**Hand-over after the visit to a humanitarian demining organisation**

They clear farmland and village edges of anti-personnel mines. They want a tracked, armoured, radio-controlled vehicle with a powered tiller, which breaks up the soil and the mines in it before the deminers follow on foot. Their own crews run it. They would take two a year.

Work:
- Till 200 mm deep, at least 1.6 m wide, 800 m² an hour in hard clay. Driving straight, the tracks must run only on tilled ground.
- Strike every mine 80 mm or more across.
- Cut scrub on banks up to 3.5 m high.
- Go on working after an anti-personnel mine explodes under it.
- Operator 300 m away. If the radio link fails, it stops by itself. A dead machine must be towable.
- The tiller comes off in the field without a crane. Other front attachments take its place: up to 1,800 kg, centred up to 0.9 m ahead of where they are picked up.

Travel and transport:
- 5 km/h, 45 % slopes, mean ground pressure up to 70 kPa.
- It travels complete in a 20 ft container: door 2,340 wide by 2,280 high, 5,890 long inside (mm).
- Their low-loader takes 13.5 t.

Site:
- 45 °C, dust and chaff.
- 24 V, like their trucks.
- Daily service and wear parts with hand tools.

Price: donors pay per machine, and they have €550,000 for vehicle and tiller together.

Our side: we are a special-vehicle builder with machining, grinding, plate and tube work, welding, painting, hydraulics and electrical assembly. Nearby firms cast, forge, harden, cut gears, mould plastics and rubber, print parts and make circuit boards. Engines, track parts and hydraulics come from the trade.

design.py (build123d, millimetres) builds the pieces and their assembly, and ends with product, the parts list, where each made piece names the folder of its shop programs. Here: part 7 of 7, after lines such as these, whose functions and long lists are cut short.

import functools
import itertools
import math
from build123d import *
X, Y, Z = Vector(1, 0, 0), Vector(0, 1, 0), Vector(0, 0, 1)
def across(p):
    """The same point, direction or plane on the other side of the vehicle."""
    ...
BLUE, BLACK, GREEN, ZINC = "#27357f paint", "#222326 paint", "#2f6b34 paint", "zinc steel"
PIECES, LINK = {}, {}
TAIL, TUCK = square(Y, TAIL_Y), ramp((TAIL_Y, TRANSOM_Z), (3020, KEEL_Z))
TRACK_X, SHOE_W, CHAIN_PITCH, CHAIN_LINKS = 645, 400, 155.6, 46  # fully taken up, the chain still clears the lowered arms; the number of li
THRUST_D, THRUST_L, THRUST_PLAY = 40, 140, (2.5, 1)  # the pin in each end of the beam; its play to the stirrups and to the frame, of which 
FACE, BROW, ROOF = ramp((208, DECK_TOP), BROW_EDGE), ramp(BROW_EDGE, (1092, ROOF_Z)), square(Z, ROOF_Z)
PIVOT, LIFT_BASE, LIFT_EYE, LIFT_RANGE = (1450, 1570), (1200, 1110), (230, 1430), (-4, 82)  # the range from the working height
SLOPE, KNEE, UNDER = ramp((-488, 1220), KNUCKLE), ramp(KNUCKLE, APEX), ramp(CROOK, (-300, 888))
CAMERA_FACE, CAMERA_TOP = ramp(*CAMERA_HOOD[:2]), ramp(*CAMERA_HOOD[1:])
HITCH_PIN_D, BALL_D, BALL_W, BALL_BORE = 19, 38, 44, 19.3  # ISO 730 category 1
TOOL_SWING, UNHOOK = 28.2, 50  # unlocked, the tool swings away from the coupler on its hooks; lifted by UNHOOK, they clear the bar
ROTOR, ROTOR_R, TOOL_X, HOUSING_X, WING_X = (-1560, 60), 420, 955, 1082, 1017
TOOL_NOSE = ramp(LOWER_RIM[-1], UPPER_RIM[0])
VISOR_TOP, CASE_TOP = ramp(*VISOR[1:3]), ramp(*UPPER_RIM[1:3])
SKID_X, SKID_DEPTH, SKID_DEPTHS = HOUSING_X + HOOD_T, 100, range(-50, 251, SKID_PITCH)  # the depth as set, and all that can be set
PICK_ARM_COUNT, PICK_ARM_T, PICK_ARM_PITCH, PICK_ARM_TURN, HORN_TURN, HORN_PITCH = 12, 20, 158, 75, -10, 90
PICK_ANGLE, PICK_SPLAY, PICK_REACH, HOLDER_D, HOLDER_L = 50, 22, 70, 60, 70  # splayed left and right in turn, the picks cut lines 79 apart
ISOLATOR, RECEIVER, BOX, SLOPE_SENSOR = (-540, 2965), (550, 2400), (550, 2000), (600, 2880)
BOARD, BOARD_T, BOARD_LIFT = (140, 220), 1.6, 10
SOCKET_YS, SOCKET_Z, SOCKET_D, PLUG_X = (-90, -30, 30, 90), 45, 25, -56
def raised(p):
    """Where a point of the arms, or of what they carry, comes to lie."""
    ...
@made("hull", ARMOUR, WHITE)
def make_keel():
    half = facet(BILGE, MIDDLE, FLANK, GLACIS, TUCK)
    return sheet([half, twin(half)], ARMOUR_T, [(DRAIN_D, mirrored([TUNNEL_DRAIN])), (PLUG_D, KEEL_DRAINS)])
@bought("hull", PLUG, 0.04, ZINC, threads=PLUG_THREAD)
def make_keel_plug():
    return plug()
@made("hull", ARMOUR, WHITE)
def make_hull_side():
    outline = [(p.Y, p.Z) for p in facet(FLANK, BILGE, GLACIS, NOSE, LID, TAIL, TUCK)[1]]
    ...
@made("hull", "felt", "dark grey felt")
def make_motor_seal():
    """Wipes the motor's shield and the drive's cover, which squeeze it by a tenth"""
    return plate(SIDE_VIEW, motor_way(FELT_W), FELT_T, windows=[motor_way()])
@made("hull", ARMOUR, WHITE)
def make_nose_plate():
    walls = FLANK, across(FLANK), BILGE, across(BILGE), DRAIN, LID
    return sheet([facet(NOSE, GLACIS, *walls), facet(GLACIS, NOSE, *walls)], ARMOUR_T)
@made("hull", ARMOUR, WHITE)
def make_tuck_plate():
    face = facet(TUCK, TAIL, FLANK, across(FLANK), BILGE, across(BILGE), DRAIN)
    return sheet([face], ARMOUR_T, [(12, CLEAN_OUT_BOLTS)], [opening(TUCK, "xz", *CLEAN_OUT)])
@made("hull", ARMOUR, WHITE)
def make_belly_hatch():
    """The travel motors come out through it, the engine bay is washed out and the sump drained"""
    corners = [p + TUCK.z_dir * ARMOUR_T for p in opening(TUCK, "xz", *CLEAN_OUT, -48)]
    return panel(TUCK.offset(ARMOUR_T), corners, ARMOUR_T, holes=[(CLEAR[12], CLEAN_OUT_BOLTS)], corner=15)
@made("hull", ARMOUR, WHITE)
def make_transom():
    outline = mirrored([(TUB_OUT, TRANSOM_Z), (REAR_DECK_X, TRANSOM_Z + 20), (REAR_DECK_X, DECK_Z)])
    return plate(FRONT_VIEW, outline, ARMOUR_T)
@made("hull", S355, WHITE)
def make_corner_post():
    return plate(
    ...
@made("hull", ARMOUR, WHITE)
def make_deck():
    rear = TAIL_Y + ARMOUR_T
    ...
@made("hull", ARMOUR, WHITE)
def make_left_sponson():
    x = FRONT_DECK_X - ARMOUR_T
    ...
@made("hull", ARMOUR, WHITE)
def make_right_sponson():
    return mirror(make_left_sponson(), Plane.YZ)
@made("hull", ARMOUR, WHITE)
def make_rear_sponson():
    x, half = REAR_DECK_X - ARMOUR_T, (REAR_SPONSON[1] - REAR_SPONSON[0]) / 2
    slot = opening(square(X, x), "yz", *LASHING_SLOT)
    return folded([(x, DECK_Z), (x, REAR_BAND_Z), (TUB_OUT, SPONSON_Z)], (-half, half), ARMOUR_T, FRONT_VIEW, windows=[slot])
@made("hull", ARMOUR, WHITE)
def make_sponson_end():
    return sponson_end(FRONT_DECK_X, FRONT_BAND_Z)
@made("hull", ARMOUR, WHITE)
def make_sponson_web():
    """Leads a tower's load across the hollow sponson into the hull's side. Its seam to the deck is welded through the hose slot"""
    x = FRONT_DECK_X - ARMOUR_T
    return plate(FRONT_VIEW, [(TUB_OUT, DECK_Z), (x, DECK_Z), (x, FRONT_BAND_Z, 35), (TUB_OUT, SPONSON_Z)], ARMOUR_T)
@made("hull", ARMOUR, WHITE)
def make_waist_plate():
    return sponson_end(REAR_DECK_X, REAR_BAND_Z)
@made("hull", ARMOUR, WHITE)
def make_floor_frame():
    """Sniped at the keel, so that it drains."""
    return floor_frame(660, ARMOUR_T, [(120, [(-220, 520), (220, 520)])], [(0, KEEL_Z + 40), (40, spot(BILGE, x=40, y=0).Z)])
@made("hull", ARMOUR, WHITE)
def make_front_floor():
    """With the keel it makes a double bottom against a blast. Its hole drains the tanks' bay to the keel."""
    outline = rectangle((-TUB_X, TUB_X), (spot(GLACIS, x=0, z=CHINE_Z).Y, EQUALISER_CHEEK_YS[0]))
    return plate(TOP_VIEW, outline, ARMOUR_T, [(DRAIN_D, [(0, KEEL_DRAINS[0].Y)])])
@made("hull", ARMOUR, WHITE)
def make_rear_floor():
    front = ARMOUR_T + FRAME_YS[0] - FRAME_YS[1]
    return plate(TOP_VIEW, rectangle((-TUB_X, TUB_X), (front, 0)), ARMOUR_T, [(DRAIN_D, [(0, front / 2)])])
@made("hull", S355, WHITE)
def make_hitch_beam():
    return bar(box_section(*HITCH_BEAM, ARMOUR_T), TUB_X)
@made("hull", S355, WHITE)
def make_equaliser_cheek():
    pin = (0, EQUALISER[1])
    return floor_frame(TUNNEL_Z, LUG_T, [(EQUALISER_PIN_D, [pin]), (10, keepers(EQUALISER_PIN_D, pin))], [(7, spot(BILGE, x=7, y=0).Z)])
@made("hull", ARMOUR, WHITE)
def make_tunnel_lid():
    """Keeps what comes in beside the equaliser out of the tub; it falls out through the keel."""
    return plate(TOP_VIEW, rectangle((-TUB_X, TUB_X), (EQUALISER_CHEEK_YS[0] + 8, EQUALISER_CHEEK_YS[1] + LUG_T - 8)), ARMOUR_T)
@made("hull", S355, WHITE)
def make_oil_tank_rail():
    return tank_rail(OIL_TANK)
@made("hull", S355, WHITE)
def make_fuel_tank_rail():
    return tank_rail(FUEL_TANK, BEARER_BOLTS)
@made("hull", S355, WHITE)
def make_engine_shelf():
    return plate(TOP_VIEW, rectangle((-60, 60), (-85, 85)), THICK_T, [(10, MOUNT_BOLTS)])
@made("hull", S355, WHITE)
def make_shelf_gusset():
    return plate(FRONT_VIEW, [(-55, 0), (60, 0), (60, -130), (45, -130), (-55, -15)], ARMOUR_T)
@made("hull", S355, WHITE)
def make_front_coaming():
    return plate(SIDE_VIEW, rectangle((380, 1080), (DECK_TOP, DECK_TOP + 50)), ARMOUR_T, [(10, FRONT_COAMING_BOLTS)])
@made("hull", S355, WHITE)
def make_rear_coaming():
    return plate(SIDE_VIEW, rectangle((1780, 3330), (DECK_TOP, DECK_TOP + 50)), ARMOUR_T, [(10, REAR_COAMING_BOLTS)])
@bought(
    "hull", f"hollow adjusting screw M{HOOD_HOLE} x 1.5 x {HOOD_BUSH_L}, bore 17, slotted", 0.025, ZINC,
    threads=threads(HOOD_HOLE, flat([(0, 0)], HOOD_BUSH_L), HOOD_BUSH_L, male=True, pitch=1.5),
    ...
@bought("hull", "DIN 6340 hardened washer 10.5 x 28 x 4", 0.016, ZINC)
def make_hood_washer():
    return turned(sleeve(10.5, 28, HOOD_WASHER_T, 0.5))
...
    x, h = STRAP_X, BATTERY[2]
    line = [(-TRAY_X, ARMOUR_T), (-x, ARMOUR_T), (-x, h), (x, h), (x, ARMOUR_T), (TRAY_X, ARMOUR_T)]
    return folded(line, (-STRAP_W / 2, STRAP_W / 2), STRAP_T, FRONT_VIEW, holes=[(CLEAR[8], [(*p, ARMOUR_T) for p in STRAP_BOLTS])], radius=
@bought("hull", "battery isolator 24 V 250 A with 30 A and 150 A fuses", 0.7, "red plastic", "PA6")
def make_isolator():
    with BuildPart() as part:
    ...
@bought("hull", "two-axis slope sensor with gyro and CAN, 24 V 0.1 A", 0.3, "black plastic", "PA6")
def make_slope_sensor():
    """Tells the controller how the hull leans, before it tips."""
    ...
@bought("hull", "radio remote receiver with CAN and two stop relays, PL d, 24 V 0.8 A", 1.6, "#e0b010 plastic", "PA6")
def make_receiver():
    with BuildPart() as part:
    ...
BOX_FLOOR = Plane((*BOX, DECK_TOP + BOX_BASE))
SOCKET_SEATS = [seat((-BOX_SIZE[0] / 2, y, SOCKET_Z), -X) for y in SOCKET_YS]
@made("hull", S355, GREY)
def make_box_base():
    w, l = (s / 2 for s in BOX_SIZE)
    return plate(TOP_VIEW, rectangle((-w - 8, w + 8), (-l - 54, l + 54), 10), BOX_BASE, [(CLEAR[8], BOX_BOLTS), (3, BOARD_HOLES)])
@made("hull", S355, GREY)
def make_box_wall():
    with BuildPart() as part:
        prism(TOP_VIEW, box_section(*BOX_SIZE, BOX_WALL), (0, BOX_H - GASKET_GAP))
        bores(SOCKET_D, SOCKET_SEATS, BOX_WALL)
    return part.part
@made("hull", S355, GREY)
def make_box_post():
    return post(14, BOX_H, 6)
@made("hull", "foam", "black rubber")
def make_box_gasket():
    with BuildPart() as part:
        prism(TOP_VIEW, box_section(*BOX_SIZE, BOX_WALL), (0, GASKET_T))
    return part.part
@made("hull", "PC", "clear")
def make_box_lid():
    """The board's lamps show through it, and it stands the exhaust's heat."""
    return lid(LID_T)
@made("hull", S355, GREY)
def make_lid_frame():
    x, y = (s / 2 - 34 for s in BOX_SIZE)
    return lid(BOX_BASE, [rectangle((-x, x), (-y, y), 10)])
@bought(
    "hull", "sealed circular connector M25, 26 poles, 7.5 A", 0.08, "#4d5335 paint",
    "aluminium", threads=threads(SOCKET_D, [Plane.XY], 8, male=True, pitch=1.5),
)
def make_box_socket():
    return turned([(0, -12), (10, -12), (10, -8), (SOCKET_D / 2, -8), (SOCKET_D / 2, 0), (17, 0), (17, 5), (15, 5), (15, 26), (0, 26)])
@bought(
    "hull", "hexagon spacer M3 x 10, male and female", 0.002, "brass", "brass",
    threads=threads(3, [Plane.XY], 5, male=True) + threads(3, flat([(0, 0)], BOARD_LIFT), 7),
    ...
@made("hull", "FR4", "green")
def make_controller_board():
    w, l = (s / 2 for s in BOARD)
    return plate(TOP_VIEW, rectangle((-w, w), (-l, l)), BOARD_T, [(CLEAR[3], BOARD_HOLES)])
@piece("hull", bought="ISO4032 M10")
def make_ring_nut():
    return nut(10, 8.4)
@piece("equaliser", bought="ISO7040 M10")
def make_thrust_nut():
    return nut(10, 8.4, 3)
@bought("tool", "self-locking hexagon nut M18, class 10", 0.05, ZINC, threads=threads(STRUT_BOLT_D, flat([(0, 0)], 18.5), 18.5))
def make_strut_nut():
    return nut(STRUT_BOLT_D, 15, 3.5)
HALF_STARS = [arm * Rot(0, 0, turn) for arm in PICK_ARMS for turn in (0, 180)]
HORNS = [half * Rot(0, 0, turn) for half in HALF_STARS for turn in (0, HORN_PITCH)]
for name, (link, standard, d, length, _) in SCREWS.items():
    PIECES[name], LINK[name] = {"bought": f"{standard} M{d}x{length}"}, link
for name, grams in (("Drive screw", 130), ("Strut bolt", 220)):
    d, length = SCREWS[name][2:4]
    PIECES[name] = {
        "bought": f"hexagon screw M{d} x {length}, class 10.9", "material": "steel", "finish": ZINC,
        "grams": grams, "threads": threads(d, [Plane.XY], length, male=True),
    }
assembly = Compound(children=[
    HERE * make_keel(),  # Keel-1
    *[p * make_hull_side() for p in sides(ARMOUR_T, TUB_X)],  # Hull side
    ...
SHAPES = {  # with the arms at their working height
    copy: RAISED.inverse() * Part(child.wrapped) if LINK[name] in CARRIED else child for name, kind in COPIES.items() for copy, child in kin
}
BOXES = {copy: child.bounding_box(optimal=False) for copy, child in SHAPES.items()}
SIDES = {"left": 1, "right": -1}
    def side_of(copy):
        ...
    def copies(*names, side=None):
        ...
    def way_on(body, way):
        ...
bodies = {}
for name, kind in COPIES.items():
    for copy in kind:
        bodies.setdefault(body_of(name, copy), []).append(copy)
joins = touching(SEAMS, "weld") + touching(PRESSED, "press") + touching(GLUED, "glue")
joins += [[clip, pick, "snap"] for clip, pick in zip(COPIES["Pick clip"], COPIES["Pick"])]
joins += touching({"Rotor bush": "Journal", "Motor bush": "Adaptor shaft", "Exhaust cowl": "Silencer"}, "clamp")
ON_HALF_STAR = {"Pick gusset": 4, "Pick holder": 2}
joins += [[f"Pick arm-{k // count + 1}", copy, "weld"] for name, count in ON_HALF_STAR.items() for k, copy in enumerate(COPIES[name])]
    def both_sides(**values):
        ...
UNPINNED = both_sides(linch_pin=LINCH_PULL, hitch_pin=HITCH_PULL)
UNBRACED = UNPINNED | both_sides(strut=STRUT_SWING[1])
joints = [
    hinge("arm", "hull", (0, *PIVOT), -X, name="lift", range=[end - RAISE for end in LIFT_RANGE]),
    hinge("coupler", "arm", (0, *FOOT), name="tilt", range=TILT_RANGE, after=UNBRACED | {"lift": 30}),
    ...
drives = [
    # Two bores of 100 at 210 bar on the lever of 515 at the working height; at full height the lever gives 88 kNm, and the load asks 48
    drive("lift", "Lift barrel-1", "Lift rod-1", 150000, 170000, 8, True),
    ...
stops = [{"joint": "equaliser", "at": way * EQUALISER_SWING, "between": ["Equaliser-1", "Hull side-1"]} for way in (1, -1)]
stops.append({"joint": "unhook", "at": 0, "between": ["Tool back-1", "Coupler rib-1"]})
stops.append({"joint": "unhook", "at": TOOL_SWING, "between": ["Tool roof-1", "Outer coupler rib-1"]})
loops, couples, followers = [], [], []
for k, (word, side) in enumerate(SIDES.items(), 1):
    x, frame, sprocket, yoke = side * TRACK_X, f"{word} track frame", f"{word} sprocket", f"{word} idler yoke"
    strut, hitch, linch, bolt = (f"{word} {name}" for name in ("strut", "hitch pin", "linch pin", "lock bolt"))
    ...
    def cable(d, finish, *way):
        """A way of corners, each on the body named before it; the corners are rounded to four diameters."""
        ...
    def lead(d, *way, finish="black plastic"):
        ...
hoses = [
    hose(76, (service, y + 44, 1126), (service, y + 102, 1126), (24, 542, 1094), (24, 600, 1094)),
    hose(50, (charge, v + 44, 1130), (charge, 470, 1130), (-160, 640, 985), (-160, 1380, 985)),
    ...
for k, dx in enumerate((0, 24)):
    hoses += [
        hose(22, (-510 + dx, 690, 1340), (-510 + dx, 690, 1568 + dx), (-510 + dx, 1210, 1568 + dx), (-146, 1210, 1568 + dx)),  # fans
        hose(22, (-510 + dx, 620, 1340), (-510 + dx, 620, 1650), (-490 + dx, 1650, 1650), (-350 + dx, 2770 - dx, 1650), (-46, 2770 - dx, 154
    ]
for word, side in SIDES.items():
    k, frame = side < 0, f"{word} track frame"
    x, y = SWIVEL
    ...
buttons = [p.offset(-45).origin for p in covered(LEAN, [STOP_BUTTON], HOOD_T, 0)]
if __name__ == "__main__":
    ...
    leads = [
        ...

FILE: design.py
        lead(8, (RECEIVER[0], 2470, 1280), (RECEIVER[0], 2470, 1360), (610, 2990, 1400), (580, 3110, 1600), buttons[0]),  # stop circuit
        lead(8, buttons[0], (560, 2990, 1800), (450, 2990, 1860), (-450, 2990, 1860), (-560, 2990, 1800), buttons[1]),
        *[
            lead(4, (x + 12, y, z), (BOX[0] + PLUG_X, y, z), (BOX[0] + PLUG_X, y, BOX_FLOOR.origin.Z + BOARD_LIFT + BOARD_T))
            for x, y, z in (BOX_FLOOR.from_local_coords(p.origin) for p in SOCKET_SEATS)
        ],
    ]

    def chain(word, place):
        """From a hitch pin's head, round below its fork, to the linch pin."""
        head, tail, sag = FORK_OUT + 12, -FORK_OUT - LINCH_GAP, Z * -100
        bow = [place.origin + place.z_dir * along + sag * share for along, share in ((head, 0.06), (head, 0.7), (0, 1), (tail, 0.7))]
        return cable(4, ZINC, f"{word} hitch pin", *bow, f"{word} linch pin", place.from_local_coords((HITCH_PIN_D / 2 + 5, 0, tail)) + sag * 0.06)

    chains = [chain(word, place) for word, place in zip(SIDES, fork_pins(ARM_FORKS, 0))]
    cables = hoses + leads + chains

    # ------------------------------------------------------------ order of assembly

    AXIAL, REVERSE = 1, -1  # in along the copy's own axis, from its +z or its -z

    def put(way, names, side=None, travel=None):
        """Steps for these pieces. A way is given for the left side, and mirrored for the right."""
        steps = {}
        for copy in copies(*names.split(", "), side=side):
            if isinstance(way, int):
                along = Plane(SHAPES[copy].location).z_dir * way
            else:
                along = (way if side_of(copy) > 0 else across(way)).normalized()
            along = tuple(round(v, 5) for v in along)
            step = steps.setdefault((copy.rsplit("-", 1)[0], along), {"put": [], "from": along, "travel": 0})
            step["put"].append(copy)
            step["travel"] = travel or max(step["travel"], round(sum(abs(a * b) for a, b in zip(BOXES[copy].size, along))) + 40)
        return list(steps.values())

    def round_corner(names, length, *onward):
        """Steps for screws, pins and keys that come from the side before they go in, the last length along their axis."""
        steps = []
        for copy in copies(*names.split(", ")):
            moves = [Plane(SHAPES[copy].location).z_dir * length, *(way if side_of(copy) > 0 else across(way) for way in onward)]
            steps.append({"put": [copy], "path": [list(move) for move in moves if move.length]})
        return steps

    def unit(way, travel, *parts):
        """A group, or the parts of a bought unit, in one step."""
        return [{"put": list(parts), "from": list(way), "travel": travel}]

    def laid(*names):
        """Strips that are bent round an edge and pushed on."""
        return [{"put": copies(name), "in_place": "wound"} for name in names]

    def aside(name, *stages, way=Z, travel=1000, path=None):
        """A group that is built aside and then put in."""
        step = {"put": [f"@{name}"], "path": path} if path else {"put": [f"@{name}"], "from": list(way), "travel": travel}
        return [{"group": name, "steps": sum(stages, [])}, step]

    def on_arms(*stages):
        """These steps with their ways turned as the arms stand."""
        aim = lambda way: list(way_on("arm", way))
        turns = {"from": aim, "path": lambda moves: [aim(move) for move in moves], "steps": on_arms}
        return [{key: turns[key](value) if key in turns else value for key, value in step.items()} for step in sum(stages, [])]

    def track_frame(word, side, k):
        def of(way, names):
            return put(way, names, side)

        def wall(name, way):
            """A side gets its guides on the bench: their seams lie away from the yoke, and the floor would hide the lower one."""
            guides = [copy for copy in copies("Idler guide", side=side) if (BOXES[copy].center().X * side - TRACK_X) * way > 0]
            return aside(f"{word} {name.lower()}", of(X * way, name), of(X * -way, ", ".join(guides)), way=X * way * side, travel=100)

        frame = aside(
            f"{word} track frame",
            of(Z, "Frame floor, Frame web, Frame end, Drive plate"),
            of(X, "Drive rib"),
            of(-X, "Motor guard, Motor shield"),
            wall("Inner frame side", -1),
            of(-X, "Stirrup"),
            of(X, "Saddle"),
            wall("Outer frame side", 1),
            of(X, "Swing tube, Idler rib"),
            of(Z, "Frame roof, Top roller post"),
            of(-Z, "Rock guard"),
            of(X, "Guard ledge, Guard gusset"),
            of(AXIAL, "Swing bush"),
            unit(-Y, 1300, f"Idler-{k}", f"Idler yoke-{k}", f"Tensioner-{k}"),
            *[unit(-Z, 250, *pair) for pair in zip(copies("Roller", side=side), copies("Roller shaft", side=side))],
            *[unit(Z, 150, *pair) for pair in zip(copies("Top roller", side=side), copies("Top roller shaft", side=side))],
            unit(X * side, 450, *copies("Drive spindle", "Drive hub", "Sun shaft", "Travel motor", side=side)),
            of(AXIAL, "Tensioner screw, Roller screw, Top roller screw, Drive screw"),
            put(X, "Sprocket", side, 250),
            of(AXIAL, "Travel motor screw, Sprocket screw"),
            of(-Z, "Drive cover"),
            of(X, "Frame hatch"),
            of(AXIAL, "Shield screw, Frame hatch screw"),
            way=X * side,
            travel=600,
        )
        thrust_pin = round_corner(f"Thrust pin-{k}", -THRUST_L - 10, X * -40, Z * -700) + of(AXIAL, "Thrust bolt, Thrust nut")
        return frame + thrust_pin + [{"put": [f"Track-{k}"], "in_place": "wound"}]  # and closed with its master pin

    def cylinder(word, side, k, kind, place, guard):
        barrel_and_rod = unit(Z, 200, f"{kind} barrel-{k}", f"{kind} rod-{k}")
        return aside(f"{word} {kind.lower()} cylinder", barrel_and_rod, guard, put(AXIAL, f"{kind} guard screw", side), way=place.z_dir, travel=700)

    def lift_cylinder(word, side, k):
        place = LIFT_SEATS[k - 1]
        guard = aside(f"{word} lift guard", put(Z, "Lift guard", side), put(place.y_dir, "Lift guard lid", side), way=place.z_dir, travel=1100)
        return cylinder(word, side, k, "Lift", place, guard)

    def tilt_cylinder(word, side, k):
        place = TILT_SEATS[k - 1]
        return cylinder(word, side, k, "Tilt", place, put(place.y_dir, "Tilt guard", side))

    def tool_drive(word, side, k):
        motor = unit(X * -side, 150, f"Tool motor-{k}", f"Tool motor shaft-{k}")
        adaptor = unit(X * side, 150, f"Adaptor housing-{k}", f"Adaptor shaft-{k}")
        return aside(
            f"{word} tool motor", motor, put(Z, "Motor key", side), adaptor, put(Z, "Adaptor key", side),
            put(X, "Motor plate", side, 150), put(AXIAL, "Tool motor screw", side), way=X * side,
            travel=520,
        )

    def tool_end(word, side, k):
        bearing = unit(X * side, 200, f"Bearing inner ring-{k}", f"Bearing outer ring-{k}")
        bearing = put(X, "Locating ring-1", side, 200) + bearing + put(X, "Locating ring-2, Pulley spacer", side, 150)
        pulleys = round_corner(f"Rotor key-{k}", 0, Z * 12, X * 150) + put(X, "Bearing cap", side, 150) + put(AXIAL, "Housing screw", side)
        pulleys += [{"put": [f"Wire knife-{k}"], "path": [[0, 12, 0], [0, 0, -450]]}] + put(AXIAL, "Knife screw", side)
        pulleys += [step for kind in ("Rotor", "Motor") for step in unit(X * side, 120, f"{kind} pulley-{k}", f"{kind} bush-{k}")]
        gaskets = put(-X, "Case gasket, Vent gasket", side)
        cover = aside(f"{word} belt cover", put(X, "Belt cover, Skid pad, Skid guide", side), gaskets, way=X * side, travel=100)
        belt = [{"put": [f"Belt-{k}"], "in_place": "wound"}]  # it is endless, and is slipped on with the motor slid forward
        nose = TOOL_NOSE.z_dir
        cap = aside(f"{word} nose cap", put(nose, "Nose cap", side), put(X, "Nose cheek, Slot filler", side), way=nose, travel=250)
        return put(X, "Bearing housing", side, 200) + bearing + pulleys + belt + put(AXIAL, "Jack screw", side) + cover + cap

    def parking_leg(word, side, k):
        return aside(f"{word} parking leg", put(-Z, "Parking leg, Leg sole", side), way=-Z, travel=750)

    def strut(word, side, k):
        parts = copies("Left strut", "Right strut", "Lower strut ball", side=side)
        return [{"put": parts, "path": [list(TOOL_FORKS[k - 1].y_dir * -50), [0, 0, 200]]}]

    def lock(word, side, k):
        return [{"put": copies("Lock housing", "Lock bolt", side=side), "path": [list(X * -side * (TILT_PIN_L + 5)), [0, 0, -250]]}]

    def each_side(stage):
        return [step for k, (word, side) in enumerate(SIDES.items(), 1) for step in stage(word, side, k)]

    def tank(kind, fittings, bosses, screws, **way):
        shell = put(Z, ", ".join([f"{kind} tank shell", f"{kind} tank end", f"{kind} tank lid", *bosses]))
        fitted = put(Z, fittings, travel=650) + put(AXIAL, ", ".join(screws))
        return aside(f"{kind.lower()} tank", shell, fitted, **way) + put(AXIAL, f"{kind} tank screw")

    def four(name, k):
        return ", ".join(copies(name)[4 * k : 4 * k + 4])

    def cooling(k, core):
        fan = unit(FAN_SEATS[k - 1].z_dir, 150, f"Fan motor-{k}", f"Fan-{k}")
        return aside(core.lower(), put(Z, core), fan, put(AXIAL, four("Fan screw", k - 1)))

    def pumps():
        stack = copies("Tool pump", "Travel pump")
        steps = [step for k, pump in enumerate(stack) for step in put(-Y, pump) + round_corner(four("Pump screw", k), 50, X * 250)]
        bracket = aside("pump bracket", put(-Z, "Pump bracket, Bracket foot"), way=-Y, travel=300)
        return steps + put(-Y, "Service pump") + bracket + put(AXIAL, "Bracket screw")

    def pick_arm(k):
        gussets, holders = (copies(name)[count * k : count * (k + 1)] for name, count in ON_HALF_STAR.items())
        middle = Plane(HALF_STARS[k] * Rot(0, 0, HORN_TURN + HORN_PITCH / 2)).x_dir
        tips = [unit(Plane(horn * Rot(0, 0, PICK_ANGLE - 90)).x_dir, 100, holder) for horn, holder in zip(HORNS[2 * k :], holders)]
        return aside(f"pick arm {k + 1}", put(X, f"Pick arm-{k + 1}"), put(AXIAL, ", ".join(gussets)), *tips, way=middle, travel=450)

    def rotor_hub(word, side, k):
        return aside(f"{word} rotor hub", put(X, "Rotor hub", side), put(X, "Journal", side), way=X * side, travel=100)

    BOSSES, BOSS_SCREWS, OIL_BOSSES = copies("Filter boss", "Fitting boss"), copies("Fitting screw"), 1 + len(OIL_PORTS)
    hull = [
        *put(Z, "Keel, Floor frame, Equaliser cheek, Front floor, Rear floor"),
        *put(X, "Hull side, Swing boss"),
        *put(-Y, "Nose plate"),
        *put(Y, "Tuck plate, Transom, Hitch plate, Top hitch plate, Tow lug"),
        *put(Z, "Tunnel lid, Hitch beam, Oil tank rail, Fuel tank rail, Shelf gusset, Engine shelf"),
        *put(X, "Sponson end, Sponson web, Left sponson, Right sponson, Waist plate, Rear sponson, Corner post"),
        *put(Z, "Deck, Front coaming, Rear coaming, Battery tray"),
        *put(X, "Inner tower cheek, Tower back, Tower web, Outer tower cheek"),
        *put(TUCK.z_dir, "Belly hatch"),
        *put(X, "Motor seal"),
        *put(AXIAL, "Tow ring, Belly hatch screw, Keel plug"),
        *put(Z, "Hose swivel, Swivel screw", travel=650),
        *laid("Hull trim", "Tower trim", "Web trim"),
    ]
    undercarriage = [
        *aside("equaliser", put(Z, "Equaliser"), put(AXIAL, "Equaliser bush"), way=X, travel=1100),
        *put(AXIAL, "Equaliser pin, Equaliser keeper screw, Swing shaft"),
        *each_side(track_frame),
        *put(AXIAL, "Hull nipple, Swing cap, Swing cap screw"),
    ]
    machinery = [
        *tank(
            "Oil", "Return filter, Oil filler, Suction pipe, Drain pipe", BOSSES[:OIL_BOSSES], BOSS_SCREWS[: 3 * OIL_BOSSES],
            path=[[0, 150, 0], [0, 0, 900]],
        ),
        *tank("Fuel", "Fuel filler, Fuel sender", BOSSES[OIL_BOSSES:], BOSS_SCREWS[3 * OIL_BOSSES :]),
        *put(Z, "Pump bearer, Bearer screw, Engine mount, Mount screw"),
        *aside("power pack", put(Z, "Engine"), put(-Y, "Pump drive"), put(AXIAL, "Pump drive screw"), pumps()),
        *put(Z, "Engine screw, Silencer, Silencer screw"),
        *cooling(1, "Oil cooler"),
        *cooling(2, "Radiator"),
        *put(Z, "Cooler screw"),
        *aside("air cleaner", put(Z, "Air cleaner bridge, Air cleaner"), put(AXIAL, "Air cleaner screw", travel=450)),
        *put(Z, "Bridge screw, Valve block, Valve screw"),
        *put(Z, "Battery, Battery strap, Strap screw, Isolator, Receiver, Brake pump, Slope sensor"),
        *aside(
            "electronic box", put(Z, "Box base, Box post, Box wall, Board spacer, Controller board, Board screw"),
            put(AXIAL, "Box socket"), put(Z, "Box gasket, Box lid, Lid frame, Lid screw"),
        ),
        *put(Z, "Deck screw"),
    ]
    hoods = [
        *aside(
            "front hood",
            put(Z, "Hood top"),
            put(X, "Left hood side, Right hood side, Hood corner, Hood lug, Side hatch, Air cover"),
            put(Z, "Dome base, Dome, Mast skirt-1") + put(Z, "Mast skirt-2"),
            put(AXIAL, "Hood grip"),
            put(-Z, "Duct side, Duct floor, Satellite aerial, Radio aerial"),
            [{"put": ["Cooler baffle-1"], "path": [[0, 60, 0], [0, 0, -850]]}, {"put": ["Duct hatch-1"], "path": [[0, 70, 100], [0, -500, 0]]}],
            put(AXIAL, "Duct screw"),
            aside("grille", put(Z, "Grille comb"), put(X, "Grille slat"), put(AXIAL, "Grille frame"), way=FACE.z_dir, travel=100),
            put(AXIAL, "Aerial screw, Dome washer, Dome screw, Brow screw, Grille screw, Side hatch screw"),
        ),
        *aside(
            "rear hood",
            put(Z, "Rear hood top, Roof lug"),
            put(-Z, "Radiator baffle"),
            put(X, "Left rear side, Right rear side, Louvre door, Radiator hatch"),
            put(-Y, "Rear hood portal"),
            put(AXIAL, "Door screw, Stop button, Lashing ring, Ring nut"),
        ),
        *put(AXIAL, "Hood bush, Hood washer, Hood screw, Exhaust cowl"),
    ]
    arms = [
        *each_side(lift_cylinder),
        *aside(
            "arms",
            on_arms(
                put(Z, "Under plate, Breast plate"),
                put(-Y, "Tilt rib, Diaphragm, Outer diaphragm, Front plate"),
                put(-Z, "Chin plate, Inner leg side, Outer leg side, Leg back, Spare fork lug"),
                put(X, "Foot boss, Inner arm side, Knee gusset, Arm belly, Left arm side, Right arm side, Pivot boss, Pivot cover post"),
                put(SLOPE.z_dir, "Slope plate"),
                put(Z, "Left arm top, Right arm top, Camera hood, Camera cheek"),
                put(-Y, "Leg strap, Leg rib, Fork lug"),
                put(AXIAL, "Eye boss, Pivot bush, Foot bush, Arm nipple, Camera screw"),
                put(CAMERA_TOP.z_dir, "Camera flap, Flap screw"),
                laid("Diaphragm trim", "Port trim"),
            ),
        ),
        *put(Z, "Pivot shim"),
        *put(AXIAL, "Pivot pin, Lift base pin, Lift rod pin, Pivot keeper screw, Tower keeper screw"),
    ]
    coupler = [
        *each_side(tilt_cylinder),
        *put(AXIAL, four("Arm keeper screw", 0)),
        *round_corner("Tilt pin, " + four("Arm keeper screw", 1), TILT_PIN_L + 20, Z * 20, SLOPE.z_dir * 500),
        *aside("coupler", put(Z, "Coupler beam"), put(X, "Coupler rib, Outer coupler rib", travel=300), put(X, "Coupler bar"), way=-Y, travel=400),
        *put(AXIAL, "Foot pin, " + four("Coupler keeper screw", 0)),
        *round_corner("Coupler pin, " + four("Coupler keeper screw", 1), TILT_PIN_L + 20, Vector(0, -160, 400)),
    ]
    rotor = aside(
        "rotor",
        put(Z, "Core tube"),
        each_side(rotor_hub),
        put(X, "Drum", travel=2100),
        put(X, "Drum disc, Cutter disc", travel=200),
        *[pick_arm(k) for k in range(len(HALF_STARS))],
        put(AXIAL, "Weight pocket", travel=300),
        put(AXIAL, "Pick"),
        put(REVERSE, "Pick clip", travel=20),
        way=TOOL_NOSE.z_dir,
        travel=700,
    )
    tool = aside(
        "tool",
        put(Z, "Tool back"),
        put(-Y, "Tool rib, Primary shield"),
        put(Y, "Tool hook, Coupler guide"),
        put(X, "Guide gusset"),
        put(X, "Tool side, Upper rim, Rim step, Lower rim, Nose bar, Vent liner, Cover post, Jack block"),
        put(Z, "Tool roof, Tool fork lug, Lifting eye, Coupling finger, Nose ridge, Visor, Wing, Visor rib"),
        put(-Z, "Visor rail"),
        put(X, "Case flange"),
        laid("Rib trim"),
        put(AXIAL, "Tool nipple, Drain plug, Roof screw, Manifold, Manifold screw"),
        each_side(tool_drive),
        put(AXIAL, "Slot washer, Motor plate screw"),
        put(Y, "Hose hatch, Hose hatch screw"),
        rotor,
        each_side(tool_end),
        put(VISOR_TOP.z_dir, "Visor strip, Strip screw"),
        put(AXIAL, "Nose screw, Belt cover screw, Pad screw, Middle shield panel, Shield panel, End shield panel, Panel screw"),
        put(X, "Skid, Skid clamp, Skid screw"),
        path=[[0, 0, UNHOOK], [0, -600, 0]],
    )
    covers = [
        *each_side(lock),
        *round_corner("Lock screw", 30, Y * 42, Z * -300),
        *aside("curtain", put(Y, "Curtain, Curtain strip"), way=-Z, travel=250),
        *each_side(parking_leg),
        *put(AXIAL, "Curtain screw, Leg screw"),
        *each_side(strut),
        *put(AXIAL, "Strut bolt, Strut nut, Hitch pin, Linch pin"),
        *aside(
            "snout", put(Z, "Snout, Handle-3"), put(Y, "Snout flange"),
            put(-Y, "Snout nose"), put(X, "Snout ear"), path=[[0, -250, 0], [0, 0, 400]],
        ),
        *aside("hatch", put(SLOPE.z_dir, "Hatch, Handle-1, Handle-2"), way=SLOPE.z_dir, travel=100),
        *put(SLOPE.z_dir, "Knee cover"),
        *put(X, "Cheek cover, Left pivot cover, Right pivot cover"),
        *put(AXIAL, "Snout screw, Hatch screw, Knee screw, Cheek screw, Pivot cover screw"),
    ]

    DIG = round(math.degrees(SKID_DEPTH / (PIVOT[0] - ROTOR[0])), 1)  # the arms come down until the skids bear

    product = {
        "name": "DIGGER D-250 remote-controlled demining machine with tiller",
        "yearly": 2,
        "pieces": PIECES,
        "bodies": bodies,
        "joins": joins,
        "joints": joints,
        "stops": stops,
        "loops": loops,
        "couples": couples,
        "followers": followers,
        "drives": drives,
        "tools": [{"on": "Drum-1", "at": list(raised((0, *ROTOR))), "payload_kg": 300}],  # soil; with the tool itself, more than the arms' rated 2120 kg
        "cables": cables,
        "order": hull + undercarriage + machinery + hoods + arms + on_arms(coupler, tool, covers),
        "rolls": {"along": [0, -1, 0], "wheels": [["left sprocket", "Sprocket-1"], ["right sprocket", "Sprocket-2"]]},
        "digs": bodies["rotor"] + [copy for copy in bodies["tool"] if BOXES[copy].min.Z < 150],  # what the lowest lift takes into the soil
        "show": [
            {"move": {"lift": -DIG, "rotor": 720, "fan-1": 720, "fan-2": 720}, "seconds": 0.6},
            {"move": {"rotor": 2160, "roll": 900, "fan-1": 2160, "fan-2": 2160}, "seconds": 1.6, "steady": True},
            {"move": {"lift": 0, "rotor": 2520}, "seconds": 0.5},
            {"move": both_sides(linch_pin=LINCH_PULL), "seconds": 0.3},
            {"move": UNPINNED, "seconds": 0.3},
            {"move": UNBRACED, "seconds": 0.6},
            {"move": {"lift": 50}, "seconds": 1.3},
            {"move": {"tilt": 25, "rotor": 3600}, "seconds": 1},
        ],
        "spec": {"size": [None, 2320, None], "grams": 11910000, "volts": 24},
    }
